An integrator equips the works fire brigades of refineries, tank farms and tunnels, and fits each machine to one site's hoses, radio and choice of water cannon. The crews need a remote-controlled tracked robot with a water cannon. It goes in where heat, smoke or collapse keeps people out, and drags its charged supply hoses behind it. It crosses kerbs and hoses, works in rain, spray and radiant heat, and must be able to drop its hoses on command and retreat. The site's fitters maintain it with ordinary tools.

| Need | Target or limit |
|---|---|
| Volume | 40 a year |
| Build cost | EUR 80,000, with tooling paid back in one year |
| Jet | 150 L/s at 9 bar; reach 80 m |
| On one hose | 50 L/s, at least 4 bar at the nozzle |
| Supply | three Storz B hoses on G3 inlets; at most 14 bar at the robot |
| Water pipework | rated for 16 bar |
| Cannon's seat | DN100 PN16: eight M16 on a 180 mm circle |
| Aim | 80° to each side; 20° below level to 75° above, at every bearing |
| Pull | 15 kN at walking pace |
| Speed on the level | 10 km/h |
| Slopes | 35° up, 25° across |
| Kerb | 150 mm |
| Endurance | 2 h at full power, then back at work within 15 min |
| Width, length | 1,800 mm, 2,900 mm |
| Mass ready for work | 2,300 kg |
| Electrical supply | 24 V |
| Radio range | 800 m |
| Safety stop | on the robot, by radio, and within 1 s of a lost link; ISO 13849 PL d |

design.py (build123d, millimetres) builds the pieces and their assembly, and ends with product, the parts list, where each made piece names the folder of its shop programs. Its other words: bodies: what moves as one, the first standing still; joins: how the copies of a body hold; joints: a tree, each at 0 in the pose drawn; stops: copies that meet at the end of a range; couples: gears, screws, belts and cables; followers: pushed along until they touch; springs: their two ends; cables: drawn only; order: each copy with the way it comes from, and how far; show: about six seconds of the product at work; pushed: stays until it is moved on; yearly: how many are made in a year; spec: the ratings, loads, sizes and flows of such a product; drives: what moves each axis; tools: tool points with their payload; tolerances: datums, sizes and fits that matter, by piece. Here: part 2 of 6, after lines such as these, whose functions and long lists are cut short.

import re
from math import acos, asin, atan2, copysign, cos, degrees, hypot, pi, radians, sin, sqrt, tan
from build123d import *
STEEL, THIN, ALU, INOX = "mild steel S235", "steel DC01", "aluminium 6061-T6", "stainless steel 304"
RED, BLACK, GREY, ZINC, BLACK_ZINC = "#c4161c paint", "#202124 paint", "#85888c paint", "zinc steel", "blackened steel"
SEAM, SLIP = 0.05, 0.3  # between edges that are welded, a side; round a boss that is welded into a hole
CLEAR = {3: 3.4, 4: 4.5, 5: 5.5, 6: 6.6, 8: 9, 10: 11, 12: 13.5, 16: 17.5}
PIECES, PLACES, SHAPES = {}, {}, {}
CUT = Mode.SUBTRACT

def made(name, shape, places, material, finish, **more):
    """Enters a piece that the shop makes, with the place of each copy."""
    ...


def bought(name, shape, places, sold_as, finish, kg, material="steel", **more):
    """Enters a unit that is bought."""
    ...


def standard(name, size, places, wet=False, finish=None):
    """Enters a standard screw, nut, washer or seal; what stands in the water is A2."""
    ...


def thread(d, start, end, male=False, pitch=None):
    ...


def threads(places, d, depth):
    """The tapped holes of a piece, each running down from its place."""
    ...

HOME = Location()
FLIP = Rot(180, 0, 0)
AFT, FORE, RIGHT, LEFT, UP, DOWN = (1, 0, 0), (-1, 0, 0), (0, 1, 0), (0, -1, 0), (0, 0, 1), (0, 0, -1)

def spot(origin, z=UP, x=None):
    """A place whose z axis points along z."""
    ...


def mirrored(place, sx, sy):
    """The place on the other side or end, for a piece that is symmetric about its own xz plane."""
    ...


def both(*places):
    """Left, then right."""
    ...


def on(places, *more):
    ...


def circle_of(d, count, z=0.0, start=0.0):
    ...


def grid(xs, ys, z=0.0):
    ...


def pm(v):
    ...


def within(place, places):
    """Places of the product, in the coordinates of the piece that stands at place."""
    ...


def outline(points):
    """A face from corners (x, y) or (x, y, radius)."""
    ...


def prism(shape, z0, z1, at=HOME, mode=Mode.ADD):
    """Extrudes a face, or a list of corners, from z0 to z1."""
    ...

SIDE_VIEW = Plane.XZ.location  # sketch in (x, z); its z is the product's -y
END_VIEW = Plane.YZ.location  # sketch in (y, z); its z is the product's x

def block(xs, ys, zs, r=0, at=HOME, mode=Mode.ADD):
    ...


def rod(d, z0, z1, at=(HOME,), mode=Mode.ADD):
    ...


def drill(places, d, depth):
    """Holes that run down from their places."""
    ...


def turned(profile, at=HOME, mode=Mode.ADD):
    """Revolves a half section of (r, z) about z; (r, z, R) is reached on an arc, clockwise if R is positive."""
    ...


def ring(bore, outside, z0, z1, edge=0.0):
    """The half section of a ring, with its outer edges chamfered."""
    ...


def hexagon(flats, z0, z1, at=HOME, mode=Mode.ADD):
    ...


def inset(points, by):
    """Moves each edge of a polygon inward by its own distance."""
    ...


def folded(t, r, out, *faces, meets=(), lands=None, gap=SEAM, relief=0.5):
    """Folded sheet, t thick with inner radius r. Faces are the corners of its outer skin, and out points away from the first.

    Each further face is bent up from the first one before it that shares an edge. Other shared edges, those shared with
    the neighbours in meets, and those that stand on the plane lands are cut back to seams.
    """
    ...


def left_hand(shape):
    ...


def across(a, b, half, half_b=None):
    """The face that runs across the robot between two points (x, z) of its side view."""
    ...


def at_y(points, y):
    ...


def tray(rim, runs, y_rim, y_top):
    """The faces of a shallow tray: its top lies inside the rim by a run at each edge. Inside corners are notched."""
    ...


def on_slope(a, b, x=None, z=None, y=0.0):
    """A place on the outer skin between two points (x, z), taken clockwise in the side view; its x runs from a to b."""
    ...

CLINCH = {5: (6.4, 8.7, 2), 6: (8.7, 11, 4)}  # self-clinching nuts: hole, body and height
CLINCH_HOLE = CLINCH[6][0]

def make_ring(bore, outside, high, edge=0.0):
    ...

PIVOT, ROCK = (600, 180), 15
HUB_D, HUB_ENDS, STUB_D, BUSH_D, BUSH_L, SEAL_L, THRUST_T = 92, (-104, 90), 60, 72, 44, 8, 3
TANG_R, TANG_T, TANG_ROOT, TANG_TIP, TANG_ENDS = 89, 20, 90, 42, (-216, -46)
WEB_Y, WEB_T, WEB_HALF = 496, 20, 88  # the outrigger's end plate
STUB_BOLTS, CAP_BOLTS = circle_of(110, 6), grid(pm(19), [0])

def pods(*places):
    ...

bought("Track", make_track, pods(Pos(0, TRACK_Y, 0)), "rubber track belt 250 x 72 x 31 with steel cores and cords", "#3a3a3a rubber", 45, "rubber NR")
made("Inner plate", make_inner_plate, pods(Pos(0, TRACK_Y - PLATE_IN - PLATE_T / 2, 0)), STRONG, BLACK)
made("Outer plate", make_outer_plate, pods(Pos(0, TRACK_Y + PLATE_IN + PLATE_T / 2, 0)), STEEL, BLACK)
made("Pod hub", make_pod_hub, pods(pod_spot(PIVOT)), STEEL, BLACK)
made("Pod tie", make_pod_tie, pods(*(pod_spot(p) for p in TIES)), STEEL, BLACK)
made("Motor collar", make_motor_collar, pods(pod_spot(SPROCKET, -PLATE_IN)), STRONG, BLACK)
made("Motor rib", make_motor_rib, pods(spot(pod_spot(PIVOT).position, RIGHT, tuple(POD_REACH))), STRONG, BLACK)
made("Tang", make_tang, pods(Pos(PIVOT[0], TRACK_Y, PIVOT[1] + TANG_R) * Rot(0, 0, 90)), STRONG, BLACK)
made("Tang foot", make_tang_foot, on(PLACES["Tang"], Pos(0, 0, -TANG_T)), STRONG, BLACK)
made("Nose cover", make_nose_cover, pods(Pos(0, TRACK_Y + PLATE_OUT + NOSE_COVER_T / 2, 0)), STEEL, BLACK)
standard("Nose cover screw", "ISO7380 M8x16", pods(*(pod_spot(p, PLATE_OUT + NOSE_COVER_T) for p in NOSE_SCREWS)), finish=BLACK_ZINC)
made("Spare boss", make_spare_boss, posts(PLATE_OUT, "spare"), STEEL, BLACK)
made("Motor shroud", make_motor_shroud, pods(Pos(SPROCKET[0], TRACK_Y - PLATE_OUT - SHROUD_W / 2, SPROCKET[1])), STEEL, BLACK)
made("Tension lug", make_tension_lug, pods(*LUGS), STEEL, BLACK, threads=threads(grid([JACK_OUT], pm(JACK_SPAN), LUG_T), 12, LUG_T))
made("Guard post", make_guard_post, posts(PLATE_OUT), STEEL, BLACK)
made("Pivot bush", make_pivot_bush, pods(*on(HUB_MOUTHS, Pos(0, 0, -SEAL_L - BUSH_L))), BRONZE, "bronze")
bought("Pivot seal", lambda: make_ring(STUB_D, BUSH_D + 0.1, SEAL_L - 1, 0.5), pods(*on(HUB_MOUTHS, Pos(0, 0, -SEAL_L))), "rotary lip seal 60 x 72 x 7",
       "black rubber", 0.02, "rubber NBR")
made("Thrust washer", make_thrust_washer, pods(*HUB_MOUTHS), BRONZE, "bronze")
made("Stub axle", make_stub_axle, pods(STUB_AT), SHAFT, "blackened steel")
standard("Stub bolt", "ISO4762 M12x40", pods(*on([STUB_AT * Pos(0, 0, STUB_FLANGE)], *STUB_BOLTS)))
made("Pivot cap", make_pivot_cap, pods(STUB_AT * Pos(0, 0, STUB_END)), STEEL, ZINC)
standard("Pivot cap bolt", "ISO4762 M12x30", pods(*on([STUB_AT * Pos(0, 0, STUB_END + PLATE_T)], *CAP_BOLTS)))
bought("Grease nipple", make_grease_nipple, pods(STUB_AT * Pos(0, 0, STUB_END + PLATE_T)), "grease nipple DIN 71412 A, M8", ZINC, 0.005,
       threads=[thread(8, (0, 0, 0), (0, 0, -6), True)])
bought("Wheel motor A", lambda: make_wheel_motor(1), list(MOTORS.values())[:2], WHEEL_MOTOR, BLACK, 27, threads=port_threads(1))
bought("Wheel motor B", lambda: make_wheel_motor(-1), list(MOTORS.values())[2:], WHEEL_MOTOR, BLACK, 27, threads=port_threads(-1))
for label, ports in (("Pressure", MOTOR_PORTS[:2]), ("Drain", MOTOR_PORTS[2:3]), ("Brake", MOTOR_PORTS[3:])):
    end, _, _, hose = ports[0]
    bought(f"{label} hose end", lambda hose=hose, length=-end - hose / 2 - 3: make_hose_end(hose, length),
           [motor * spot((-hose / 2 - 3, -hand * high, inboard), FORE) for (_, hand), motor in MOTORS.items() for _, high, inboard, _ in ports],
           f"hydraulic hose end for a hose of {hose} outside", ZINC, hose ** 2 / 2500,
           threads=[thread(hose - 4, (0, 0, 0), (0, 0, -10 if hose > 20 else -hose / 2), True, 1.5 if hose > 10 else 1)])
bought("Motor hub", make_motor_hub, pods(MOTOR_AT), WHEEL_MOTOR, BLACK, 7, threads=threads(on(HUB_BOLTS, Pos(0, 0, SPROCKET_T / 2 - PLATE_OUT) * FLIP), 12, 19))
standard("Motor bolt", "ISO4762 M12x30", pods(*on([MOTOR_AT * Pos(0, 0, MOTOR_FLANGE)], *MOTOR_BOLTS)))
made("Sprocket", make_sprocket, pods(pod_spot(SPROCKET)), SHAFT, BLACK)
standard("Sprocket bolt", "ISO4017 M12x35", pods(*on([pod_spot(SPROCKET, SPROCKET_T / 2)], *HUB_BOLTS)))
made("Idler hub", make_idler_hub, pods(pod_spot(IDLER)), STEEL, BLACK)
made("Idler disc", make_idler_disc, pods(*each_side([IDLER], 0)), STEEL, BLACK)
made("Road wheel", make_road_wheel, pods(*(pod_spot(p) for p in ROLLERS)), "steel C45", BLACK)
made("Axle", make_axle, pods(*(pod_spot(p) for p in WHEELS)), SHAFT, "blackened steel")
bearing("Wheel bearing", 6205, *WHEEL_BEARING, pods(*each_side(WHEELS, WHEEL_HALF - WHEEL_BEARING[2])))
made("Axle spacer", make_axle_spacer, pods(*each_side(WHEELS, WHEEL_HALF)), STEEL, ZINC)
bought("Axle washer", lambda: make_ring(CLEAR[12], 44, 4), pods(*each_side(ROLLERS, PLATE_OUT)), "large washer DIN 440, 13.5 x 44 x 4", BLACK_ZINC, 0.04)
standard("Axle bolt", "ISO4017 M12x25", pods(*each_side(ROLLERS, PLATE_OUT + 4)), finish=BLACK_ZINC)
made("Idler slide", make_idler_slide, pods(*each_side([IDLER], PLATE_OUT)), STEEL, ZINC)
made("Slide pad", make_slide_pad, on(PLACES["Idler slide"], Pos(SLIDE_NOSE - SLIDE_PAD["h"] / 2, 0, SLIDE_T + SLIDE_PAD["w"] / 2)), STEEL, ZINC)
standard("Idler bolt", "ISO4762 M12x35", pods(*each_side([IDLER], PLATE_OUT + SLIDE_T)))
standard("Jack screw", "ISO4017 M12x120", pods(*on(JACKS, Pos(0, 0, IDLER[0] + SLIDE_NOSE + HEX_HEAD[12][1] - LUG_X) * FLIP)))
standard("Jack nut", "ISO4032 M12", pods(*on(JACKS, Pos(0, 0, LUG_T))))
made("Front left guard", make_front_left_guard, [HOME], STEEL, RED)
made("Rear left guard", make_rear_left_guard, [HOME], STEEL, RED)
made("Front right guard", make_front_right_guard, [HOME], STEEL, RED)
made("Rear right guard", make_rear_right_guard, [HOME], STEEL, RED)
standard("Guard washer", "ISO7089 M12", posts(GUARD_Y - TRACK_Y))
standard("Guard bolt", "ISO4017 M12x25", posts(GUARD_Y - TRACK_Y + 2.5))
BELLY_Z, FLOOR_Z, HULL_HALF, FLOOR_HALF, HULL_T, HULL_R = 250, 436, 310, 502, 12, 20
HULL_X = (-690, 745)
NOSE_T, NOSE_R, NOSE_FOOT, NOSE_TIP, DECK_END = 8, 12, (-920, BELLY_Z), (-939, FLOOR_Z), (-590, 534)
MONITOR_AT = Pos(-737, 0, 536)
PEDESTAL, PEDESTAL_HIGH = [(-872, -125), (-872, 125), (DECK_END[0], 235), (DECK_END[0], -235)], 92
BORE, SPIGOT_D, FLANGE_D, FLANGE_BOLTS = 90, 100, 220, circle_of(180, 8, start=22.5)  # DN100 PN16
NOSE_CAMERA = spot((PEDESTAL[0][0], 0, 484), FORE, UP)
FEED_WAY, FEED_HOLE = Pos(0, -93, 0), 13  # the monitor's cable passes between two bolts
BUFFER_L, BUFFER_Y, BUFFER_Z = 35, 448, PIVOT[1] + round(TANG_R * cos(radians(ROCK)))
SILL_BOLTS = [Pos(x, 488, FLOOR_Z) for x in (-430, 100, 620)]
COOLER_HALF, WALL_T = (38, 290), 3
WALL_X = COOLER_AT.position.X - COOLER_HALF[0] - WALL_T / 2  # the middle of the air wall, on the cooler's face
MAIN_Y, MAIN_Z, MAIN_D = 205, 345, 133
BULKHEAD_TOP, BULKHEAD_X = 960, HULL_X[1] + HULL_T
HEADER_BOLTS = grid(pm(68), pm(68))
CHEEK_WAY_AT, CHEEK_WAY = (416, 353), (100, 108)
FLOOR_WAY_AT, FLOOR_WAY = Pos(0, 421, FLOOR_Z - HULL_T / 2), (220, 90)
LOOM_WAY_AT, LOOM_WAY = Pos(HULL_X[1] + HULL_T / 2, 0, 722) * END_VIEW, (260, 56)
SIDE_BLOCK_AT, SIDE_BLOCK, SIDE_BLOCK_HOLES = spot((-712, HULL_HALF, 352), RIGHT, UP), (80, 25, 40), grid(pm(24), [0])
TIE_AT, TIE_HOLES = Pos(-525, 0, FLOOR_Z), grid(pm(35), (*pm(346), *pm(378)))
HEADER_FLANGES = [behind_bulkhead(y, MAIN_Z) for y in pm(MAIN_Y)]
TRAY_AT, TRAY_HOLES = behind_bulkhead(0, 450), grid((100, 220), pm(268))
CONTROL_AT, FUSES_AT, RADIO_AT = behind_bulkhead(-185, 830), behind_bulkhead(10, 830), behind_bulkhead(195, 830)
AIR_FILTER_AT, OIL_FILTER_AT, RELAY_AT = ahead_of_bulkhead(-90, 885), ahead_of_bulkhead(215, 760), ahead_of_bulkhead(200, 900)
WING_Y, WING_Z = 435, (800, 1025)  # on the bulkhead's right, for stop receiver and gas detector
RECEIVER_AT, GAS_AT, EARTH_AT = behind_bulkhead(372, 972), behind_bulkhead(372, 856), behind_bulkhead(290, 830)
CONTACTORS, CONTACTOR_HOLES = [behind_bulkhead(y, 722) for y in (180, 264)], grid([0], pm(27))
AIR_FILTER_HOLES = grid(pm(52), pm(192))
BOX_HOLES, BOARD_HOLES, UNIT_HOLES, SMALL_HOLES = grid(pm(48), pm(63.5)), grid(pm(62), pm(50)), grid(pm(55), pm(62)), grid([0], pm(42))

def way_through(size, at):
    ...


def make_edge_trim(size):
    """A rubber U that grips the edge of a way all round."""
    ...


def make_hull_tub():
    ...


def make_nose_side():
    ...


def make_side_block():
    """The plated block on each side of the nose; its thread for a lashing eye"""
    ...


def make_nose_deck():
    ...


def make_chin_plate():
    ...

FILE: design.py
def make_nose_rib():
    """Backs the towing eye"""
    inside = [on_slope(NOSE_FOOT, NOSE_TIP, z=z) for z in (270, 412)] + [on_slope(NOSE_TIP, DECK_END, x) for x in (-916, -882)]
    edge = [(p.position.X, p.position.Z) for p in on(inside, Pos(0, 0, -NOSE_T))]
    with BuildPart() as part:
        prism([*edge, (-850, BELLY_Z + HULL_T), (edge[0][0] + 8, BELLY_Z + HULL_T)], -HULL_T / 2, HULL_T / 2, SIDE_VIEW)
    return part.part


def make_cross_member():
    """Ties the hull's walls together between the front outriggers, as the bulkhead does at the rear"""
    with BuildPart() as part:
        block(pm(53), pm(396), (0, HULL_T), 10)
        drill(on(TIE_HOLES, Pos(0, 0, HULL_T)), CLEAR[12], HULL_T)
    return part.part


def make_pedestal():
    z = MONITOR_AT.position.Z
    walls = [[(*a, z), (*b, z), (*b, z - PEDESTAL_HIGH), (*a, z - PEDESTAL_HIGH)] for a, b in (PEDESTAL[:2], PEDESTAL[1:3], PEDESTAL[::-3])]
    with BuildPart() as part:
        folded(NOSE_T, NOSE_R, UP, [(*p, z) for p in PEDESTAL], *walls, gap=0)
        drill([MONITOR_AT], SPIGOT_D + 1, NOSE_T)
        drill(on([MONITOR_AT], *FLANGE_BOLTS), CLEAR[16], NOSE_T)
        drill([MONITOR_AT * FEED_WAY], FEED_HOLE + 4, NOSE_T)
        drill(on([NOSE_CAMERA], *EYE_HOLES), CLEAR[5], NOSE_T)
        drill([NOSE_CAMERA], 9, NOSE_T)
    return part.part


def make_bulkhead():
    """Closes the hull, and carries filters, batteries and electrics"""
    at = spot((HULL_X[1], 0, 0), AFT)
    with BuildPart() as part:
        prism([(-HULL_HALF, BELLY_Z, HULL_R + HULL_T), (HULL_HALF, BELLY_Z, HULL_R + HULL_T), (HULL_HALF, WING_Z[0], 12), (WING_Y, WING_Z[0], 12),
               (WING_Y, WING_Z[1], 12), (HULL_HALF, WING_Z[1], 12), (HULL_HALF, BULKHEAD_TOP, 12), (-HULL_HALF, BULKHEAD_TOP, 30)], 0, HULL_T, at)
        way_through(LOOM_WAY, LOOM_WAY_AT)
        drill(HEADER_FLANGES[1:], MAIN_D + 3, HULL_T)
        drill(on(HEADER_FLANGES, *HEADER_BOLTS), CLEAR[12], HULL_T)
        drill(on([TRAY_AT], *TRAY_HOLES) + on([AIR_FILTER_AT], *AIR_FILTER_HOLES) + on([OIL_FILTER_AT], *SMALL_HOLES) + [EARTH_AT], 8, HULL_T)
        drill(on([CONTROL_AT], *BOX_HOLES) + on([FUSES_AT, RADIO_AT], *UNIT_HOLES), 5, HULL_T)
        drill(on([RELAY_AT, RECEIVER_AT, GAS_AT], *SMALL_HOLES) + on(CONTACTORS, *CONTACTOR_HOLES), 5, HULL_T)
        drill(on([CONTROL_AT], *BOARD_HOLES), 3, HULL_T)
    return part.part


def make_outrigger_web():
    """Carries the stub axle; the pod's tang swings in its window, whose ends stop the rock once a buffer has given 5"""
    top = FLOOR_Z - HULL_T - PIVOT[1]
    with BuildPart() as part:
        prism([(-WEB_HALF, -85, 20), (WEB_HALF, -85, 20), (WEB_HALF, top), (-WEB_HALF, top)], -WEB_T / 2, WEB_T / 2, SIDE_VIEW)
        face = spot((0, WEB_T / 2, 0), RIGHT)
        drill([face], STUB_D + 0.3, WEB_T)
        drill(on([face], *STUB_BOLTS), 12, WEB_T)
        end = [Vector(TANG_TIP / 2, z).rotate(Axis.Z, -ROCK) for z in (TANG_R - 14, TANG_R + 15)]  # the tang meets it with its whole edge
        half = [*((p.X, p.Y, 3) for p in end), (TANG_TIP / 2 + 4, TANG_R + 15)]
        prism(half + [(-p[0], *p[1:]) for p in reversed(half)], *pm(WEB_T), SIDE_VIEW, CUT)
    return part.part


def make_outrigger_cheek():
    inner, top = WEB_Y - WEB_T, FLOOR_Z - HULL_T
    with BuildPart() as part:
        prism([(inner, top), (HULL_HALF + HULL_R + 2, top), (HULL_HALF, top - HULL_R - 2), (HULL_HALF, BELLY_Z + HULL_R + HULL_T),
               (inner - 30, PIVOT[1] - 62, 20), (inner, PIVOT[1] - 62)], -HULL_T / 2, HULL_T / 2, SIDE_VIEW)
        drill([spot((BUFFER_Y, HULL_T / 2, BUFFER_Z), RIGHT)], 10, HULL_T)
    return part.part


def make_front_outrigger_cheek():
    """The front pod's hoses pass through it, close over the pivot"""
    with BuildPart() as part:
        add(make_outrigger_cheek())
        way_through(CHEEK_WAY, SIDE_VIEW * Pos(*CHEEK_WAY_AT))
    return part.part


def make_rubber_mount(d, high, stud, tapped=False):
    with BuildPart() as part:
        turned(ring(0, d, 0, high, 1))
        rod(stud, -HULL_T, 0)
        if tapped:
            drill([Pos(0, 0, high)], stud, 18)
    return part.part


EYE_T, EYE_OUT = 20, 44


def make_tow_eye():
    with BuildPart() as part:
        prism([(0, -38), (72, -27, 26), (72, 27, 26), (0, 38)], *pm(EYE_T / 2), SIDE_VIEW)
        drill([spot((EYE_OUT, EYE_T / 2, 0), RIGHT)], 22, EYE_T)
    return part.part


def make_shackle():
    """It hangs from its pin, which lies along y."""
    with BuildPart() as part:
        rod(36, 11, 27, [SIDE_VIEW, SIDE_VIEW * FLIP])
        rod(16, -50, 0, grid([0], pm(19)))
        with Locations(Pos(0, 0, -50) * Rot(0, 90, 0) * Rot(0, 0, -90)):
            Torus(19, 7.9, major_angle=180, align=None)
        rod(19, -30, 30, [SIDE_VIEW], CUT)
    return part.part


def make_shackle_pin():
    with BuildPart() as part:
        rod(19, -27, 27, [SIDE_VIEW])
        rod(28, 27, 38, [SIDE_VIEW])
    return part.part


NOSE_EYE = on_slope(NOSE_FOOT, NOSE_TIP, z=368) * Rot(0, -90, 0) * FLIP
OUTRIGGER_CHEEKS = [spot((PIVOT[0] + x, 0, 0), UP, RIGHT) for x in pm(WEB_HALF - HULL_T / 2)]

made("Hull tub", make_hull_tub, [HOME], STEEL, BLACK)
made("Nose side", make_nose_side, both(Pos(0, HULL_HALF - HULL_T / 2, 0)), STEEL, BLACK)
made("Side block", make_side_block, both(SIDE_BLOCK_AT), STEEL, ZINC)
standard("Side block screw", "ISO4762 M8x50", on(both(SIDE_BLOCK_AT), *on(SIDE_BLOCK_HOLES, Pos(0, 0, SIDE_BLOCK[2]))))
made("Nose deck", make_nose_deck, [HOME], STEEL, BLACK)
made("Chin plate", make_chin_plate, [HOME], STEEL, BLACK)
made("Nose rib", make_nose_rib, [HOME], STEEL, BLACK)
made("Cross member", make_cross_member, [TIE_AT], STEEL, BLACK)
standard("Member bolt", "ISO4017 M12x25", on([TIE_AT * Pos(0, 0, HULL_T)], *TIE_HOLES))
made("Pedestal", make_pedestal, [HOME], STEEL, BLACK)
made("Bulkhead", make_bulkhead, [HOME], STEEL, BLACK)
made("Outrigger web", make_outrigger_web, pods(Pos(PIVOT[0], WEB_Y - WEB_T / 2, PIVOT[1])), STEEL, BLACK)
made("Outrigger cheek", make_outrigger_cheek, both(*OUTRIGGER_CHEEKS), STEEL, BLACK)
made("Front outrigger cheek", make_front_outrigger_cheek, [mirrored(place, -1, 1) for place in PLACES["Outrigger cheek"]], STEEL, BLACK)
for label, size, places in (("Outrigger", CHEEK_WAY, on(PLACES["Front outrigger cheek"], SIDE_VIEW * Pos(*CHEEK_WAY_AT))), ("Floor", FLOOR_WAY, both(FLOOR_WAY_AT)),
                            ("Bulkhead", LOOM_WAY, [LOOM_WAY_AT])):
    bought(f"{label} trim", lambda size=size: make_edge_trim(size), places, "self-gripping edge trim for 12 plate, cut for a way of {} x {}".format(*size),
           "black rubber", sum(size) / 8000, "rubber NBR")
made("Tow eye", make_tow_eye, [NOSE_EYE, *both(Pos(PIVOT[0] + WEB_HALF, 350, 340))], STEEL, BLACK)
bought("Buffer", lambda: make_rubber_mount(50, BUFFER_L, 10), pods(*(spot((PIVOT[0] + way * (WEB_HALF - HULL_T), BUFFER_Y, BUFFER_Z), (-way, 0, 0))
    for way in (-1, 1))),
       "polyurethane buffer 50 x 35, 90 Shore A, 6 kN at 5, with an M10 stud", "black rubber", 0.11, "rubber PU", threads=[thread(10, (0, 0, 0), (0, 0, -HULL_T), True)])
SHACKLE_AT = Pos((NOSE_EYE * Pos(EYE_OUT, 0, -1.4)).position)
bought("Shackle", make_shackle, [SHACKLE_AT], "dee shackle 3.25 t with screw pin", RED, 0.45, threads=[thread(19, (0, 11, 0), (0, 27, 0), pitch=2.5)])
bought("Shackle pin", make_shackle_pin, [SHACKLE_AT], "dee shackle 3.25 t with screw pin", RED, 0.15, threads=[thread(19, (0, 11, 0), (0, 27, 0), True, 2.5)])


# ---------------------------------------------------------------- hood

SKIN_Y, SKIN_T, BRACKET_T, STRIP_T, TUBE, TUBE_WALL, TUBE_R = 505, 2, 3, 4, 30, 3, 4.5
FRAME_Y = SKIN_Y - SKIN_T - TUBE / 2
PANEL_GAP = 0.75
# The side view, (x, z), clockwise from the side panel's lower front corner
TOE, KNEE, CHIN = (-713, 415), (-582, 551), (-494, 874)


def on_front(z):
    return (KNEE[0] + (CHIN[0] - KNEE[0]) * (z - KNEE[1]) / (CHIN[1] - KNEE[1]), z)


BROW, CROWN, RIDGE, NAPE, TAIL = on_front(954), (-274, 1063), (463, 1180), (660, 1153), (1001, 1153)
GROOVE = [(1022, 904), (1008, 884), (1013, 828)]
LEDGE, RUMP, TUCK, HEM = (1029, 828), (1012, 554), (965, 520), (955, 462)
SHOULDER, HIP, HEEL = (881, 1153), (919, 733), (742, 415)
HOCK = (HEEL[0] + (HIP[0] - HEEL[0]) * 0.27, HEEL[1] + (HIP[1] - HEEL[1]) * 0.27)
SCOOP = [(-16, 1014), (519, 1014), (519 + (NAPE[0] - 519) * 2 / 3, 1014 + (NAPE[1] - 1014) * 2 / 3), (462, 1135), (15, 1068)]
SCOOP_Y, RUMP_Y, FRONT_FLANGE, TOP_FLANGE = 470, 440, 45, 32
COVER, COVER_RUNS, COVER_Y = [(-498, 551), (-411, 872), (4, 998), (464, 998), (584, 841), (351, 779), (108, 597), (-330, 520)], [120, 55, 20, 170, 2, 2, 2,
    2], 559
FIELD, FIELD_Y = [(135, 585), (362, 765), (597, 826), (758, 630), (668, 472), (190, 472)], 521
WINDOW, WINDOW_Y = [(608, 1054), (828, 1054), (852, 965), (828, 866), (608, 866), (584, 965)], 463
CHEEK_NOSE, CHEEK_PEAK, CHEEK_ROOT = (-803, HULL_HALF + 1.5, 476), (-705, 430, 518), (KNEE[0] - 3, HULL_HALF + 1.5, KNEE[1] - 1)


def lower_y(point):
    """The quarter's lower facet leans in from the side panel's rear edge."""
    def reach(p):
        return (p[0] - HEEL[0]) * (HIP[1] - HEEL[1]) - (p[1] - HEEL[1]) * (HIP[0] - HEEL[0])
    return SKIN_Y + (RUMP_Y - SKIN_Y) * reach(point) / reach(RUMP)


def cheek_faces():
    toe, knee = at_y([TOE, KNEE], SKIN_Y)
    n = (Vector(CHEEK_PEAK) - Vector(CHEEK_NOSE)).cross(Vector(toe) - Vector(CHEEK_NOSE))
    foot = (CHEEK_NOSE[0] + n.Z / n.X * (CHEEK_NOSE[2] - 428), CHEEK_NOSE[1], 428)
    return [[CHEEK_NOSE, CHEEK_PEAK, CHEEK_ROOT], [CHEEK_PEAK, knee, CHEEK_ROOT], [foot, toe, CHEEK_PEAK, CHEEK_NOSE], [toe, knee, CHEEK_PEAK]]


def on_face(face, x=None, y=0.0, z=None, ahead=FORE):
    """A place on a sloping face, with one of x and z left to follow; its z looks up or forward."""
    a, b, c = (Vector(p) for p in face[:3])
    n = (b - a).cross(c - a).normalized()
    n = n if n.Z - n.X > 0 else -n
    p = (x, y, a.Z - (n.X * (x - a.X) + n.Y * (y - a.Y)) / n.Z) if z is None else (a.X - (n.Y * (y - a.Y) + n.Z * (z - a.Z)) / n.X, y, z)
    return spot(p, n, ahead)


CHEEK = cheek_faces()
SIDE_FACE = at_y([TOE, KNEE, CHIN, *SCOOP[:2], NAPE, SHOULDER, HIP, HEEL], SKIN_Y)
BROW_FACE = at_y([CHIN, BROW, CROWN, RIDGE, NAPE, *SCOOP[2:], SCOOP[0]], SKIN_Y)
COWL_FACES = [across(BROW, CROWN, SKIN_Y), across(CHIN, BROW, SKIN_Y)]
ROOF_FACES = [across(CROWN, RIDGE, SKIN_Y - SKIN_T), across(RIDGE, NAPE, SKIN_Y - SKIN_T)]
REAR_FACES = [across(a, b, SKIN_Y) for a, b in ((TAIL, GROOVE[0]), GROOVE[:2], GROOVE[1:])]
REAR_FACES.insert(1, [(x, y, NAPE[1]) for x, y in [(TAIL[0], -SKIN_Y), (TAIL[0], SKIN_Y), (SHOULDER[0], SKIN_Y), (SHOULDER[0], SKIN_Y - TOP_FLANGE),
    (NAPE[0], SKIN_Y - TOP_FLANGE),
                                                    (NAPE[0], TOP_FLANGE - SKIN_Y), (SHOULDER[0], TOP_FLANGE - SKIN_Y), (SHOULDER[0], -SKIN_Y)]])
TAIL_FACES = [across(LEDGE, RUMP, SKIN_Y, RUMP_Y), across(GROOVE[2], LEDGE, SKIN_Y), across(RUMP, TUCK, RUMP_Y, lower_y(TUCK)),
              across(TUCK, HEM, lower_y(TUCK), lower_y(HEM))]
QUARTER_FACES = [at_y([SHOULDER, TAIL, *GROOVE, LEDGE, HOCK, HIP], SKIN_Y), [*at_y([HOCK, LEDGE], SKIN_Y), (RUMP[0], RUMP_Y, RUMP[1])],
                 [(p[0], lower_y(p), p[1]) for p in (HOCK, RUMP, TUCK, HEM, HEEL)]]


def roof(x, y):
    return on_slope(CROWN, RIDGE, x, y=y) if x < RIDGE[0] else on_slope(RIDGE, NAPE, x, y=y)


def front(z, y):
    """A place on the front panel, which lies one sheet behind the cowl and the side panels' flanges."""
    return on_slope(KNEE, CHIN, z=z, y=y) * Pos(0, 0, -SKIN_T)


def side(x, z, y=SKIN_Y):
    return spot((x, y, z), RIGHT)


SIDE_SCREWS = [side(x, FLOOR_Z + TUBE / 2) for x in (-524, -2, 677)]
FLANGE_SCREWS = [Pos(x, FRAME_Y, NAPE[1]) for x in (700, 840)]
POST_SCREWS = [front(835, FRAME_Y) * Pos(0, 0, SKIN_T)]
ROOF_SCREWS = [roof(x, FRAME_Y) for x in (-210, 100, 400, 580)]
BOWS = [roof(x, 0) for x in (-252, 55)]  # under the roof's front edge, and behind the camera
BOW_SCREWS, DOUBLER_T = on(BOWS, *grid([0], (-300, -100, 100, 300))), 4
HATCH_AT, HATCH_SIZE = roof(245, 110), (350, 660)  # over the engine's filler and dipstick and the oil tank's filler; its edges
HATCH_SCREWS = on([HATCH_AT], *grid(pm(HATCH_SIZE[0] / 2 - 11), (-319, 0, 319)))
VENTS_AT, VENT = roof(555, 0), (14, 130)
COVER_SCREWS = [side(*p) for p in ((-290, 620), (-170, 830), (170, 850))]
CHEEK_SCREW = on_face(CHEEK[2], y=385, z=470, ahead=RIGHT)
GRILLE_AT, GRILLE_SIZE = front(710, 0), (286, 836)
GRILLE_SCREWS = on([GRILLE_AT], *grid(pm(GRILLE_SIZE[0] / 2 - 11), (-405, 0, 405)))
DOOR_AT, DOOR_SIZE = on_slope(LEDGE, RUMP, z=691), (256, 780)  # a battery passes through it
DOOR_SCREWS = on([DOOR_AT], *grid(pm(DOOR_SIZE[0] / 2 - 11), (-378, 0, 378)))
SWITCHES_AT = spot((718, -WINDOW_Y - SKIN_T, 960), LEFT)
SWITCH_SCREWS = on([SWITCHES_AT], *grid((-96, 0, 96), pm(76)))

# What stands on the hood; each unit is screwed from behind the sheet, and its lead passes through it.
CAMERA_AT, INTAKE_AT, EXHAUST_AT, SPRAY_AT = roof(-87, 0), roof(165, -340), roof(-75, 220), roof(0, -200)
FILLERS = [roof(-152, -400), on_slope(BROW, CROWN, -425, y=330)]
AERIALS = both(spot((812, 420, NAPE[1]), UP, FORE))
TAIL_LAMPS = both(Pos(935, 360, NAPE[1]))
NOSE_LAMP = on_face(CHEEK[1], -662, 418)
STROBES = both(front(778, 439))
BEACON = spot((945, SKIN_Y, 1066), RIGHT, (-0.07, 0, 1))
REAR_CAMERA = on_slope(TAIL, GROOVE[0], z=1060) * Rot(0, 0, 180)
ISOLATOR_AT, ISOLATOR_HOLES = on_slope(TAIL, GROOVE[0], z=980, y=-330), grid(pm(28), pm(28))
STRIPS, STRIP_HOLES = both(on_slope(BROW, CROWN, -398, y=205)), grid(pm(52), [0])
CAMERA_HOLES, FILLER_HOLES = circle_of(84, 4, start=45), circle_of(62, 3)
CAMERA_LEAD, WIDE_HOLE = roof(10, -135), 14
LAMP_HOLES, STROBE_HOLES, AERIAL_HOLES, EYE_HOLES, SPRAY_HOLES = grid([0], pm(11)), grid(pm(42), [0]), grid([0], pm(11)), grid([0], pm(17)), grid([0], pm(17))
INTAKE_D, INTAKE_WALL, INTAKE_RUN, EXHAUST_D, EXHAUST_WALL, PIPE_FLANGE_T, LEAD_HOLE = 89, 3, (-30, 100), 45, 2, 3, 9
EXHAUST_HOLE, COLLAR_GAP = 72, 12  # the tail pipe shakes with the engine, and touches nothing of the roof


def seat(places, pattern, d, lead, t=SKIN_T):
    """The holes under a unit: for its screws, and in the middle for its lead or hose."""
    drill(on(places, *pattern), CLEAR[d], t)
    drill(places, lead, t)


def behind(places, pattern, t=SKIN_T):
    return on(places, *on(pattern, Pos(0, 0, -t) * FLIP))


# The frame is a mitred ring of tube behind each side panel, with tubes across
RAILS = ["Front post", "Cowl rail", "Roof rail", "Ridge rail", "Top rail", "Rear post", "Rear strut", "Sill"]
RING = inset([on_front(FLOOR_Z), BROW, CROWN, RIDGE, NAPE, SHOULDER, HIP, (HEEL[0] + (HIP[0] - HEEL[0]) * (FLOOR_Z - HEEL[1]) / (HIP[1] - HEEL[1]), FLOOR_Z)],
             [2 * SKIN_T, SKIN_T, SKIN_T, SKIN_T, SKIN_T, -TUBE / 2, 2, 0])


def rail(name):
    """A rail's place on the right side, its length on the centre line, and the mitres of its ends."""
    k, middle = RAILS.index(name), inset(RING, TUBE / 2)
    before, a, b, after = (Vector(*middle[(k + i) % len(RING)]) for i in (-1, 0, 1, 2))
    place = spot((a.X, FRAME_Y, a.Y), LEFT, (b.X - a.X, 0, b.Y - a.Y))
    return place, (b - a).length, -(a - before).get_signed_angle(b - a) / 2, (b - a).get_signed_angle(after - b) / 2


def tube(length):
    block(pm(TUBE / 2), pm(TUBE / 2), length, TUBE_R, END_VIEW)
    block(pm(TUBE / 2 - TUBE_WALL), pm(TUBE / 2 - TUBE_WALL), length, TUBE_R - TUBE_WALL, END_VIEW, CUT)


RIVET_NUT, RIVET_NUT_L, SILL_ACCESS = 9, 14, 15
RAIL_HOLES = {"Front post": on(POST_SCREWS, Pos(0, 0, -2 * SKIN_T)), "Roof rail": on(ROOF_SCREWS[:3], Pos(0, 0, -SKIN_T)),
              "Ridge rail": on(ROOF_SCREWS[3:], Pos(0, 0, -SKIN_T)),
             "Top rail": on(FLANGE_SCREWS, Pos(0, 0, -SKIN_T)), "Sill": on(SIDE_SCREWS, Pos(0, 0, -SKIN_T), Pos(0, 0, -SKIN_T - TUBE) * FLIP)}


def make_rail(name):
    place, length, start, end = rail(name)
    first, last = (TUBE * tan(radians(a)) for a in (start, end))
    with BuildPart() as part:
        tube((-TUBE, length + TUBE))
        prism([(-first, -TUBE), (length - last, -TUBE), (length + last, TUBE), (first, TUBE)], -TUBE, TUBE, mode=Mode.INTERSECT)
        if name in RAIL_HOLES:
            drill(within(place, RAIL_HOLES[name]), RIVET_NUT, TUBE_WALL)
        if name == "Sill":  # its bolts pass through the upper wall and bear on the lower one
            drill(within(place, on(SILL_BOLTS, Pos(0, 0, TUBE))), SILL_ACCESS, TUBE_WALL)
            drill(within(place, on(SILL_BOLTS, Pos(0, 0, TUBE_WALL))), CLEAR[8], TUBE_WALL)
    return part.part


def make_rivet_nut():
    """Its small flush head, and the fold that setting raises behind the wall, are not drawn"""
    with BuildPart() as part:
        turned([(3.5, 0), (RIVET_NUT / 2, 0), (RIVET_NUT / 2, 1 - RIVET_NUT_L), (4, -RIVET_NUT_L), (3, -RIVET_NUT_L), (3, -5), (3.5, -5)])
    return part.part


def make_front_post():
    return make_rail("Front post")


def make_cowl_rail():
    return make_rail("Cowl rail")


def make_roof_rail():
    return make_rail("Roof rail")


def make_ridge_rail():
    return make_rail("Ridge rail")


def make_top_rail():
    return make_rail("Top rail")


def make_rear_post():
    return make_rail("Rear post")


def make_rear_strut():
    return make_rail("Rear strut")


def make_sill():
    return make_rail("Sill")


def make_cross_tube():
    with BuildPart() as part:
        tube(pm(FRAME_Y - TUBE / 2))
    return part.part


def make_roof_bow():
    with BuildPart() as part:
        tube(pm(FRAME_Y - TUBE / 2))
        drill(within(BOW_AT[0], on(BOW_SCREWS[:4], Pos(0, 0, -SKIN_T))), RIVET_NUT, TUBE_WALL)
    return part.part


def make_wall_strip():
    """Continues the air wall between sill and front post"""
    (x, z), (x_top, z_top) = inset(RING, TUBE)[:2]
    with BuildPart() as part:
        block(pm(TUBE / 2 - 1), (0, (WALL_X - WALL_T / 2 - x) * (z_top - z) / (x_top - x)), pm(WALL_T / 2), at=END_VIEW)
    return part.part


BOW_AT = on(BOWS, Pos(0, 0, -SKIN_T - TUBE / 2) * Rot(0, 0, 90))
CROSS_TUBES = [Pos(0, -FRAME_Y, 0) * rail(name)[0] * Pos(run % rail(name)[1], 0, 0) * Rot(0, 90, 0)
               for name, run in (("Front post", -28), ("Cowl rail", -25), ("Roof rail", -30), ("Top rail", 20), ("Top rail", -35))]


def make_right_side_panel(window=False):
    flange = SKIN_Y - FRONT_FLANGE
    with BuildPart() as part:
        folded(SKIN_T, SKIN_T, RIGHT, SIDE_FACE, [*at_y([KNEE, CHIN], SKIN_Y), *at_y([CHIN, KNEE], flange)],
               [*at_y([NAPE, SHOULDER], SKIN_Y), *at_y([SHOULDER, NAPE], SKIN_Y - TOP_FLANGE)], meets=CHEEK[3:], gap=PANEL_GAP)
        drill(SIDE_SCREWS + FLANGE_SCREWS + POST_SCREWS + COVER_SCREWS, CLEAR[6], SKIN_T)
        if window:
            prism([(*p, 4) for p in WINDOW], -SKIN_Y, SKIN_T - SKIN_Y, SIDE_VIEW, CUT)
    return part.part


def make_right_cheek():
    with BuildPart() as part:
        folded(SKIN_T, SKIN_T, UP, *CHEEK, meets=[SIDE_FACE], gap=1)
        drill([CHEEK_SCREW], CLEAR[6], SKIN_T)
        seat([NOSE_LAMP], LAMP_HOLES, 5, LEAD_HOLE)
    return part.part


TAB_DROP = 60


def make_right_cheek_tab():
    """An angle on the side of the nose, for the cheek's screw"""
    face = Plane(CHEEK_SCREW * Pos(0, 0, -SKIN_T))
    along = face.z_dir.cross(Vector(RIGHT)).normalized()
    reach = (face.origin.Y - HULL_HALF) / face.x_dir.Y
    root = [face.origin - face.x_dir * reach + along * (s - TAB_DROP * along.Z) for s in pm(17)]
    tip = [face.origin + face.x_dir * 16 + along * s for s in (18, -18)]
    back = Vector(RIGHT).cross(along)
    back *= 34 if back.dot(face.z_dir) < 0 else -34
    with BuildPart() as part:
        folded(BRACKET_T, BRACKET_T, face.z_dir, root + tip, root + [p + back for p in root[::-1]], gap=0)
        drill([face.location], CLINCH_HOLE, BRACKET_T)
    return part.part


def make_right_scoop():
    """The sunk panel under the brow; its ledges flare out to the side panel's edge."""
    rim = inset(SCOOP, [-2, -2, 2, 2, 2])
    faces = tray(rim, [14, 14, 0, 0, 8], SKIN_Y - SKIN_T - SEAM, SCOOP_Y)
    with BuildPart() as part:
        folded(SKIN_T, SKIN_T, RIGHT, *faces[:3], faces[5], gap=0)
    return part.part


def make_right_raised_field():
    with BuildPart() as part:
        folded(SKIN_T, SKIN_T, RIGHT, *tray(FIELD, 10, SKIN_Y, FIELD_Y), lands=Plane(side(0, 0)), gap=0.05)
    return part.part


def make_right_side_cover():
    with BuildPart() as part:
        folded(SKIN_T, SKIN_T, RIGHT, *tray(COVER, COVER_RUNS, SKIN_Y, COVER_Y), lands=Plane(side(0, 0)), gap=0.3)
    return part.part

def make_cover_bracket():
    """A Z between side cover and side panel"""
    high = COVER_Y - SKIN_T - SKIN_Y
    with BuildPart() as part:
        folded(BRACKET_T, BRACKET_T, UP, across((-12, BRACKET_T), (24, BRACKET_T), 20), across((24, BRACKET_T), (24, high), 20),
               across((24, high), (56, high), 20), gap=0)
        drill([Pos(0, 0, BRACKET_T)], CLINCH_HOLE, BRACKET_T)
    return part.part


def make_switch_well():
    with BuildPart() as part:
        folded(SKIN_T, SKIN_T, RIGHT, *tray(inset(WINDOW, -3), 0, SKIN_T - SKIN_Y, -WINDOW_Y), relief=1)
        block(pm(88), pm(68), (-SKIN_T, 0), 6, SWITCHES_AT, CUT)
        drill(SWITCH_SCREWS, CLINCH_HOLE, SKIN_T)
    return part.part


DISPLAY_AT, STOP_AT, KEY_AT = (Pos(x, y, SKIN_T) for x, y in ((0, 22), (-42, -48), (58, -48)))
DISPLAY_HOLES = grid(pm(72), pm(30))


def make_switch_plate():
    with BuildPart() as part:
        block(pm(105), pm(86), (0, SKIN_T), 5)
        drill(within(SWITCHES_AT, on(SWITCH_SCREWS, Pos(0, 0, SKIN_T))), CLEAR[6], SKIN_T)
        seat([DISPLAY_AT], DISPLAY_HOLES, 5, 30)
        drill([STOP_AT, KEY_AT], 22.5, SKIN_T)
    return part.part


def make_right_brow():
    with BuildPart() as part:
        folded(SKIN_T, SKIN_T, RIGHT, BROW_FACE, meets=COWL_FACES)
    return part.part


def make_cowl():
    with BuildPart() as part:
        folded(SKIN_T, SKIN_T, UP, *COWL_FACES, meets=[at_y([p[::2] for p in BROW_FACE], y) for y in pm(SKIN_Y)])
        seat(FILLERS[1:], FILLER_HOLES, 5, 42)
        drill(on(STRIPS, *STRIP_HOLES), CLINCH[5][0], SKIN_T)
    return part.part


def make_cowl_strip():
    with BuildPart() as part:
        block(pm(68), pm(8), (0, STRIP_T), 6)
        drill(on(STRIP_HOLES, Pos(0, 0, STRIP_T)), CLEAR[5], STRIP_T)
    return part.part


def make_front_panel():
    with BuildPart() as part:
        block((-174, 200), pm(SKIN_Y - 5), (-SKIN_T, 0), at=GRILLE_AT)
        block(pm(GRILLE_SIZE[0] / 2 - 14), pm(GRILLE_SIZE[1] / 2 - 22), (-SKIN_T, 0), 10, GRILLE_AT, CUT)
        rod(20, -SKIN_T, 0, GRILLE_SCREWS[1::3])
        drill(GRILLE_SCREWS, CLINCH_HOLE, SKIN_T)
        drill(both(*on(POST_SCREWS, Pos(0, 0, -SKIN_T))), RIVET_NUT + 2, SKIN_T)
        seat(STROBES, STROBE_HOLES, 4, LEAD_HOLE)
    return part.part


def perforated(size, pitches, counts, screws):
    """A cover of (height, width) with holes of 17."""
    with BuildPart() as part:
        with BuildSketch():
            RectangleRounded(*size, 6)
            with GridLocations(*pitches, *counts):
                Circle(8.5, mode=CUT)
            with Locations(*screws):
                Circle(CLEAR[6] / 2, mode=CUT)
        extrude(amount=SKIN_T)
    return part.part


def make_grille():
    return perforated(GRILLE_SIZE, (30, 31), (9, 26), within(GRILLE_AT, GRILLE_SCREWS))


def make_rear_door():
    return perforated(DOOR_SIZE, (27, 39), (8, 18), within(DOOR_AT, DOOR_SCREWS))


def vents(at, rows, columns):
    """A field of slots for the cooling air."""
    with BuildSketch(mode=Mode.PRIVATE) as slots:
        with GridLocations(2.5 * VENT[0], VENT[1] + 20, rows, columns):
            SlotOverall(*VENT[::-1], 90)
    for slot in slots.sketch.faces():
        prism(slot, -SKIN_T, SKIN_T, at, CUT)


def make_roof():
    with BuildPart() as part:
        folded(SKIN_T, SKIN_T, UP, *ROOF_FACES, gap=1)
        drill(both(*ROOF_SCREWS) + BOW_SCREWS + on([CAMERA_AT], *CAMERA_HOLES), CLEAR[6], SKIN_T)
        drill([INTAKE_AT], INTAKE_D + SLIP, SKIN_T)
        drill([CAMERA_LEAD], WIDE_HOLE, SKIN_T)
        seat(FILLERS[:1], FILLER_HOLES, 5, 42)
        seat([SPRAY_AT], SPRAY_HOLES, 5, 18)
        drill([EXHAUST_AT], EXHAUST_HOLE, SKIN_T)
        block(pm(HATCH_SIZE[0] / 2 - 22), pm(HATCH_SIZE[1] / 2 - 22), (-SKIN_T, 0), 10, HATCH_AT, CUT)
        drill(HATCH_SCREWS, CLINCH_HOLE, SKIN_T)
        vents(VENTS_AT, 4, 5)
    return part.part


def make_roof_doubler():
    """Carries the camera from bow to bow"""
    with BuildPart() as part:
        block((-146, 124), pm(110), (-DOUBLER_T, 0), 10)
        drill(CAMERA_HOLES, CLEAR[6], DOUBLER_T)
    return part.part


def make_roof_hatch():
    with BuildPart() as part:
        block(pm(HATCH_SIZE[0] / 2), pm(HATCH_SIZE[1] / 2), (0, SKIN_T), 6)
        drill(within(HATCH_AT, on(HATCH_SCREWS, Pos(0, 0, SKIN_T))), CLEAR[6], SKIN_T)
    return part.part


def quarters():
    return [[(x, y * hand, z) for x, y, z in face] for hand in (1, -1) for face in QUARTER_FACES]


def make_rear_cover():
    with BuildPart() as part:
        folded(SKIN_T, SKIN_T, AFT, *REAR_FACES, meets=quarters() + TAIL_FACES[1:2])
        seat(AERIALS, AERIAL_HOLES, 4, LEAD_HOLE)
        seat(TAIL_LAMPS, LAMP_HOLES, 5, LEAD_HOLE)
        seat([REAR_CAMERA], EYE_HOLES, 5, LEAD_HOLE)
        seat([ISOLATOR_AT], ISOLATOR_HOLES, 5, 56)
    return part.part


def make_tail_cover():
    with BuildPart() as part:
        folded(SKIN_T, SKIN_T, AFT, *TAIL_FACES, meets=quarters() + REAR_FACES[3:])
        block(pm(DOOR_SIZE[0] / 2 - 22), pm(DOOR_SIZE[1] / 2 - 22), (-SKIN_T, 0), 10, DOOR_AT, CUT)
        drill(DOOR_SCREWS, CLINCH_HOLE, SKIN_T)
    return part.part


def make_right_quarter():
    hock, ledge, rump = (Vector(p) for p in QUARTER_FACES[1])
    facet = Plane(rump, ledge - rump, (ledge - rump).cross(hock - rump) * -1)
    field = outline(inset([tuple(facet.to_local_coords(p))[:2] for p in (hock, ledge, rump)], 19))
    vents = [(17 * i, 22 * j) for i in range(-12, 20) for j in range(-12, 12) if (i + j) % 2 and field.is_inside((17 * i, 22 * j, 0))]
    with BuildPart() as part:
        folded(SKIN_T, SKIN_T, RIGHT, *QUARTER_FACES, meets=REAR_FACES + TAIL_FACES)
        rod(11, -3, 3, [facet.location * Pos(*p) for p in vents], CUT)
        seat([BEACON], STROBE_HOLES, 4, LEAD_HOLE)
    return part.part


def make_left_side_panel():
    return left_hand(make_right_side_panel(window=True))


def make_left_cheek():
    return left_hand(make_right_cheek())


def make_left_cheek_tab():
    return left_hand(make_right_cheek_tab())


def make_left_scoop():
    return left_hand(make_right_scoop())


def make_left_raised_field():
    return left_hand(make_right_raised_field())


def make_left_side_cover():
    return left_hand(make_right_side_cover())


def make_left_brow():
    return left_hand(make_right_brow())


def make_left_quarter():
    return left_hand(make_right_quarter())


def make_intake_neck():
    with BuildPart() as part:
        turned(ring(INTAKE_D - 2 * INTAKE_WALL, INTAKE_D, *INTAKE_RUN))
    return part.part


EXHAUST_RUN, EXHAUST_BEND, EXHAUST_R, EXHAUST_TIP = (-58, 60), 60, 90, 45


def make_tail_pipe():
    with BuildPart() as part:
        with BuildLine(Plane.YZ):
            stand = Line((0, EXHAUST_RUN[0]), (0, EXHAUST_RUN[1]))
            bend = JernArc(stand @ 1, stand % 1, EXHAUST_R, -EXHAUST_BEND)
            Line(bend @ 1, bend @ 1 + (bend % 1) * EXHAUST_TIP)
        with BuildSketch(Plane.XY.offset(EXHAUST_RUN[0])):
            Circle(EXHAUST_D / 2)
            Circle(EXHAUST_D / 2 - EXHAUST_WALL, mode=CUT)
        sweep()
    return part.part


def make_pipe_flange():
    """A rain collar over the roof's hole."""
    return make_ring(EXHAUST_D + SLIP, EXHAUST_HOLE + 18, PIPE_FLANGE_T)


for name, shape in zip(RAILS, (make_front_post, make_cowl_rail, make_roof_rail, make_ridge_rail, make_top_rail, make_rear_post, make_rear_strut, make_sill)):
    made(name, shape, [Pos(0, y, 0) * rail(name)[0] for y in (-2 * FRAME_Y, 0)], STEEL, BLACK)
made("Cross tube", make_cross_tube, CROSS_TUBES, STEEL, BLACK)
made("Roof bow", make_roof_bow, BOW_AT, STEEL, BLACK)
made("Wall strip", make_wall_strip, both(Pos(WALL_X, FRAME_Y, FLOOR_Z + TUBE)), THIN, BLACK)
standard("Sill bolt", "ISO4762 M8x12", both(*on(SILL_BOLTS, Pos(0, 0, TUBE_WALL))))
RAIL_NUTS = [(name, place) for name, places in RAIL_HOLES.items() for place in places[::2 if name == "Sill" else 1]]
bought("Rivet nut", make_rivet_nut, both(*(place for _, place in RAIL_NUTS)) + on(BOW_SCREWS, Pos(0, 0, -SKIN_T)),
       "blind rivet nut M6, knurled, with a flush head", ZINC, 0.004, threads=[thread(6, (0, 0, -5), (0, 0, -RIVET_NUT_L))])
made("Left side panel", make_left_side_panel, [HOME], THIN, RED)
made("Right side panel", make_right_side_panel, [HOME], THIN, RED)
made("Left cheek", make_left_cheek, [HOME], THIN, RED)
made("Right cheek", make_right_cheek, [HOME], THIN, RED)
made("Left cheek tab", make_left_cheek_tab, [HOME], THIN, BLACK)
made("Right cheek tab", make_right_cheek_tab, [HOME], THIN, BLACK)
made("Left scoop", make_left_scoop, [HOME], THIN, RED)
made("Right scoop", make_right_scoop, [HOME], THIN, RED)
made("Left raised field", make_left_raised_field, [HOME], THIN, RED)
made("Right raised field", make_right_raised_field, [HOME], THIN, RED)
made("Left side cover", make_left_side_cover, [HOME], THIN, BLACK)
made("Right side cover", make_right_side_cover, [HOME], THIN, BLACK)
made("Left brow", make_left_brow, [HOME], THIN, BLACK)
made("Right brow", make_right_brow, [HOME], THIN, BLACK)
made("Left quarter", make_left_quarter, [HOME], THIN, BLACK)
made("Right quarter", make_right_quarter, [HOME], THIN, BLACK)
made("Cover bracket", make_cover_bracket, both(*COVER_SCREWS), THIN, BLACK)
made("Switch well", make_switch_well, [HOME], THIN, BLACK)
made("Switch plate", make_switch_plate, [SWITCHES_AT], "aluminium 5052-H32", "#a8935c paint")
made("Cowl", make_cowl, [HOME], THIN, BLACK)
made("Cowl strip", make_cowl_strip, STRIPS, STEEL, BLACK)
standard("Strip nut", "CLINCH M5", behind(STRIPS, STRIP_HOLES))
standard("Strip screw", "ISO7380 M5x10", on(STRIPS, *on(STRIP_HOLES, Pos(0, 0, STRIP_T))))
made("Front panel", make_front_panel, [HOME], THIN, BLACK)
made("Grille", make_grille, [GRILLE_AT], THIN, BLACK)
made("Rear door", make_rear_door, [DOOR_AT], THIN, BLACK)
made("Roof", make_roof, [HOME], THIN, RED)
made("Roof doubler", make_roof_doubler, [CAMERA_AT * Pos(0, 0, -SKIN_T)], STEEL, RED)
made("Roof hatch", make_roof_hatch, [HATCH_AT], THIN, RED)
made("Rear cover", make_rear_cover, [HOME], THIN, BLACK)
made("Tail cover", make_tail_cover, [HOME], THIN, BLACK)
made("Intake neck", make_intake_neck, [INTAKE_AT], STEEL, RED)
made("Tail pipe", make_tail_pipe, [EXHAUST_AT], INOX, "stainless steel")
made("Pipe flange", make_pipe_flange, [EXHAUST_AT * Pos(0, 0, COLLAR_GAP)], INOX, "stainless steel")
WASHER_T = 1.6
bought("Panel washer", lambda: make_ring(6.4, 18, WASHER_T), both(*SIDE_SCREWS, CHEEK_SCREW), "large washer ISO 7093, 6.4 x 18 x 1.6", "blackened steel", 0.003)
standard("Panel screw", "ISO7380 M6x16", both(*on(SIDE_SCREWS, Pos(0, 0, WASHER_T)), *FLANGE_SCREWS, *POST_SCREWS))
standard("Cheek screw", "ISO7380 M6x12", both(CHEEK_SCREW * Pos(0, 0, WASHER_T)))
standard("Cheek nut", "CLINCH M6", behind(both(CHEEK_SCREW), [HOME], SKIN_T + BRACKET_T))
standard("Roof screw", "ISO7380 M6x16", both(*ROOF_SCREWS) + BOW_SCREWS)
standard("Cover screw", "ISO7380 M6x10", behind(both(*COVER_SCREWS), [HOME]))
standard("Cover nut", "CLINCH M6", on(both(*COVER_SCREWS), Pos(0, 0, BRACKET_T)))
for name, places in (("Grille", GRILLE_SCREWS), ("Door", DOOR_SCREWS), ("Hatch", HATCH_SCREWS), ("Switch plate", SWITCH_SCREWS)):
    standard(f"{name} nut", "CLINCH M6", behind(places, [HOME]))
    standard(f"{name} screw", "ISO7380 M6x10", on(places, Pos(0, 0, SKIN_T)))


# ---------------------------------------------------------------- cameras, lamps and fittings on the hood

def fitting(name, shape, places, pattern, d, sold_as, finish, kg, material="aluminium", t=SKIN_T, more=()):
    """A bought unit with threads in its foot, and the screws that hold it from behind its sheet."""
    bought(name, shape, places, sold_as, finish, kg, material, threads=threads(on(pattern, FLIP), d, 2 * d) + list(more))
    standard(f"{name} screw", f"ISO4762 M{d}x{next(n for n in (8, 10, 12, 16) if n >= t + 1.2 * d)}", behind(places, pattern, t))


def make_grommet(hole, lead, t):
    """It fills a wall from z = 0 to -t."""
    with BuildPart() as part:
        turned([(lead / 2, 0), (hole / 2 + 0.2, 0), (hole / 2 + 0.2, -t), (hole / 2 + 2, -t), (hole / 2 + 2, -t - 2), (lead / 2, -t - 2)])
    return part.part


def grommets(name, places, hole, lead, t):
    bought(name, lambda: make_grommet(hole, lead, t), places, f"push-in grommet for a hole of {hole} in {t} of wall, and a lead of {lead}", "black rubber",
           0.001, "rubber EPDM")


def foot(pattern, d):
    rod(d, 0, 2 * d, pattern, CUT)


LAMP, LAMP_HIGH = 70, 52


def make_work_lamp(tilt=0, ahead=0, high=LAMP_HIGH):
    """Four LEDs in a finned case on a swivel foot; it shines along x."""
    head = Pos(ahead, 0, high) * Rot(0, -tilt, 0) * END_VIEW
    with BuildPart() as part:
        block(pm(12), pm(19), (0, 12), 6)
        block(pm(8), pm(14), (12, high - 20), 3)
        block(pm(LAMP / 2), pm(LAMP / 2), (-8, 30), 14, head)
        for y in range(-24, 25, 12):
            block((y - 2, y + 2), pm(LAMP / 2 - 5), (-36, -8), at=head)
        block(pm(24), pm(24), (-28, -8), 8, head)
        block(pm(LAMP / 2 - 5), pm(LAMP / 2 - 5), (27, 30), 10, head, CUT)
        foot(LAMP_HOLES, 5)
    return part.part


def make_lamp_lens(spotlight):
    """A dome over each LED, or one over all four."""
    with BuildPart() as part:
        block(pm(LAMP / 2 - 5), pm(LAMP / 2 - 5), (0, 1.5), 10)
        if spotlight:
            turned([(0, 1.5), (27, 1.5), (0, 8, -60)])
        else:
            for place in grid(pm(14), pm(14)):
                turned([(0, 1.5), (12.5, 1.5), (0, 5, -30)], place)
    return part.part


def work_lamp(name, places, colour, t=SKIN_T, tilt=0, ahead=0, high=LAMP_HIGH, spotlight=False):
    sold_as = f"LED work lamp 24 V 20 W, {name.lower()}"
    fitting(name, lambda: make_work_lamp(tilt, ahead, high), places, LAMP_HOLES, 5, sold_as, BLACK, 0.38, t=t)
    bought(f"{name} lens", lambda: make_lamp_lens(spotlight), on(places, Pos(ahead, 0, high) * Rot(0, -tilt, 0) * END_VIEW * Pos(0, 0, 27)), sold_as,
           f"{colour} plastic", 0.02, "PC")


def make_strobe():
    """Two rows of domed LEDs on a rounded block, with a screw at each end of its rim."""
    with BuildPart() as part:
        block(pm(58), pm(15), (0, 9), 14)
        block(pm(50), pm(13), (9, 17), 12)
        fillet(part.faces().sort_by(Axis.Z)[-1].edges(), 3)
        for place in grid(range(-35, 36, 14), pm(4.8), 17):
            turned([(0, 0), (4.2, 0), (0, 2, -6)], place)
        rod(5, 9, 11, grid(pm(54), [0]))
        foot(STROBE_HOLES, 4)
    return part.part


def make_drive_camera():
    """It looks along z, with its visor toward x."""
    with BuildPart() as part:
        block(pm(24), pm(28), (0, 46), 8)
        turned([(0, 46), (19, 46), (19, 62), (15, 62), (15, 59), (0, 59)])
        block((24, 27), pm(30), (6, 92))
        foot(EYE_HOLES, 5)
    return part.part


def make_aerial():
    with BuildPart() as part:
        turned([(0, 0), (17, 0), (17, 10), (9, 14), (0, 14)])
        turned([(0, 10), (7, 10), (7, 70), (5, 70), (5, 95), (2, 105), (2, 360), (4.5, 365), (4.5, 450), (1.3, 455), (1.3, 750), (3, 752), (3, 760), (0, 760)],
               Rot(0, -5, 0))
        foot(AERIAL_HOLES, 4)
    return part.part


FUEL_HOSE, COOLANT_HOSE, AIR_HOSE = (25, 34), (13, 20), (51, 60)  # bore and outside
FILLER_DEEP, CUFF_L = 32, 36


def make_filler(high, hose):
    """A flanged neck with its bayonet cap, and a spigot of its hose's bore."""
    r = hose[0] / 2
    with BuildPart() as part:
        turned([(0, high - 4), (17, high - 4), (17, -2), (r - 1.5, -9), (r - 1.5, -FILLER_DEEP), (r, -FILLER_DEEP), (r, -11), (20, -4), (20, 0), (38, 0),
                (38, high - 24), (30, high - 24), (30, high - 18), (38, high - 18), (38, high - 5), (32, high), (0, high)])
        rod(9, high - 17, high - 6, circle_of(74, 12))
        foot(FILLER_HOLES, 5)
    return part.part


def make_intake_cuff():
    """Its band grips the foot of the intake neck, and it narrows to the raw-air hose; the band is drawn as one with it"""
    r, (bore, hose), lap = INTAKE_D / 2, AIR_HOSE, 22
    with BuildPart() as part:
        turned([(r, lap), (r, 0), (r - INTAKE_WALL, 0), (bore / 2, 10 - CUFF_L), (bore / 2, -CUFF_L), (hose / 2, -CUFF_L), (hose / 2, 8 - CUFF_L), (r + 4, -1),
                (r + 4, 5), (r + 5, 5), (r + 5, 17), (r + 4, 17), (r + 4, lap)])
        block(pm(14), (r + 4, r + 14), (5, 17), 2)
    return part.part


def make_spray_head():
    with BuildPart() as part:
        turned([(4, -14), (8, -14), (8, 0), (24, 0), (24, 14), (18, 14), (18, 72), (23, 72), (23, 116), (13, 122), (13, 132), (19, 132), (19, 144), (10, 148),
                (10, 156), (15, 160), (15, 166), (4, 166)])
        hexagon(40, 36, 60)
        rod(8, -14, 166, mode=CUT)
        foot(SPRAY_HOLES, 5)
    return part.part


def make_precleaner():
    """The mushroom cap; its hose band grips the neck."""
    with BuildPart() as part:
        turned([(INTAKE_D / 2, -38), (48, -38), (48, -12), (52, -8), (52, 14), (82, 14), (82, 32), (99, 32), (99, 94), (0, 104, -480), (0, 96), (40, 96),
                (40, 0), (INTAKE_D / 2, 0)])
    return part.part


def make_hose_band():
    with BuildPart() as part:
        turned(ring(96, 99, 0, 18))
        block(pm(14), (-60, -49), (3, 15), 2)
    return part.part
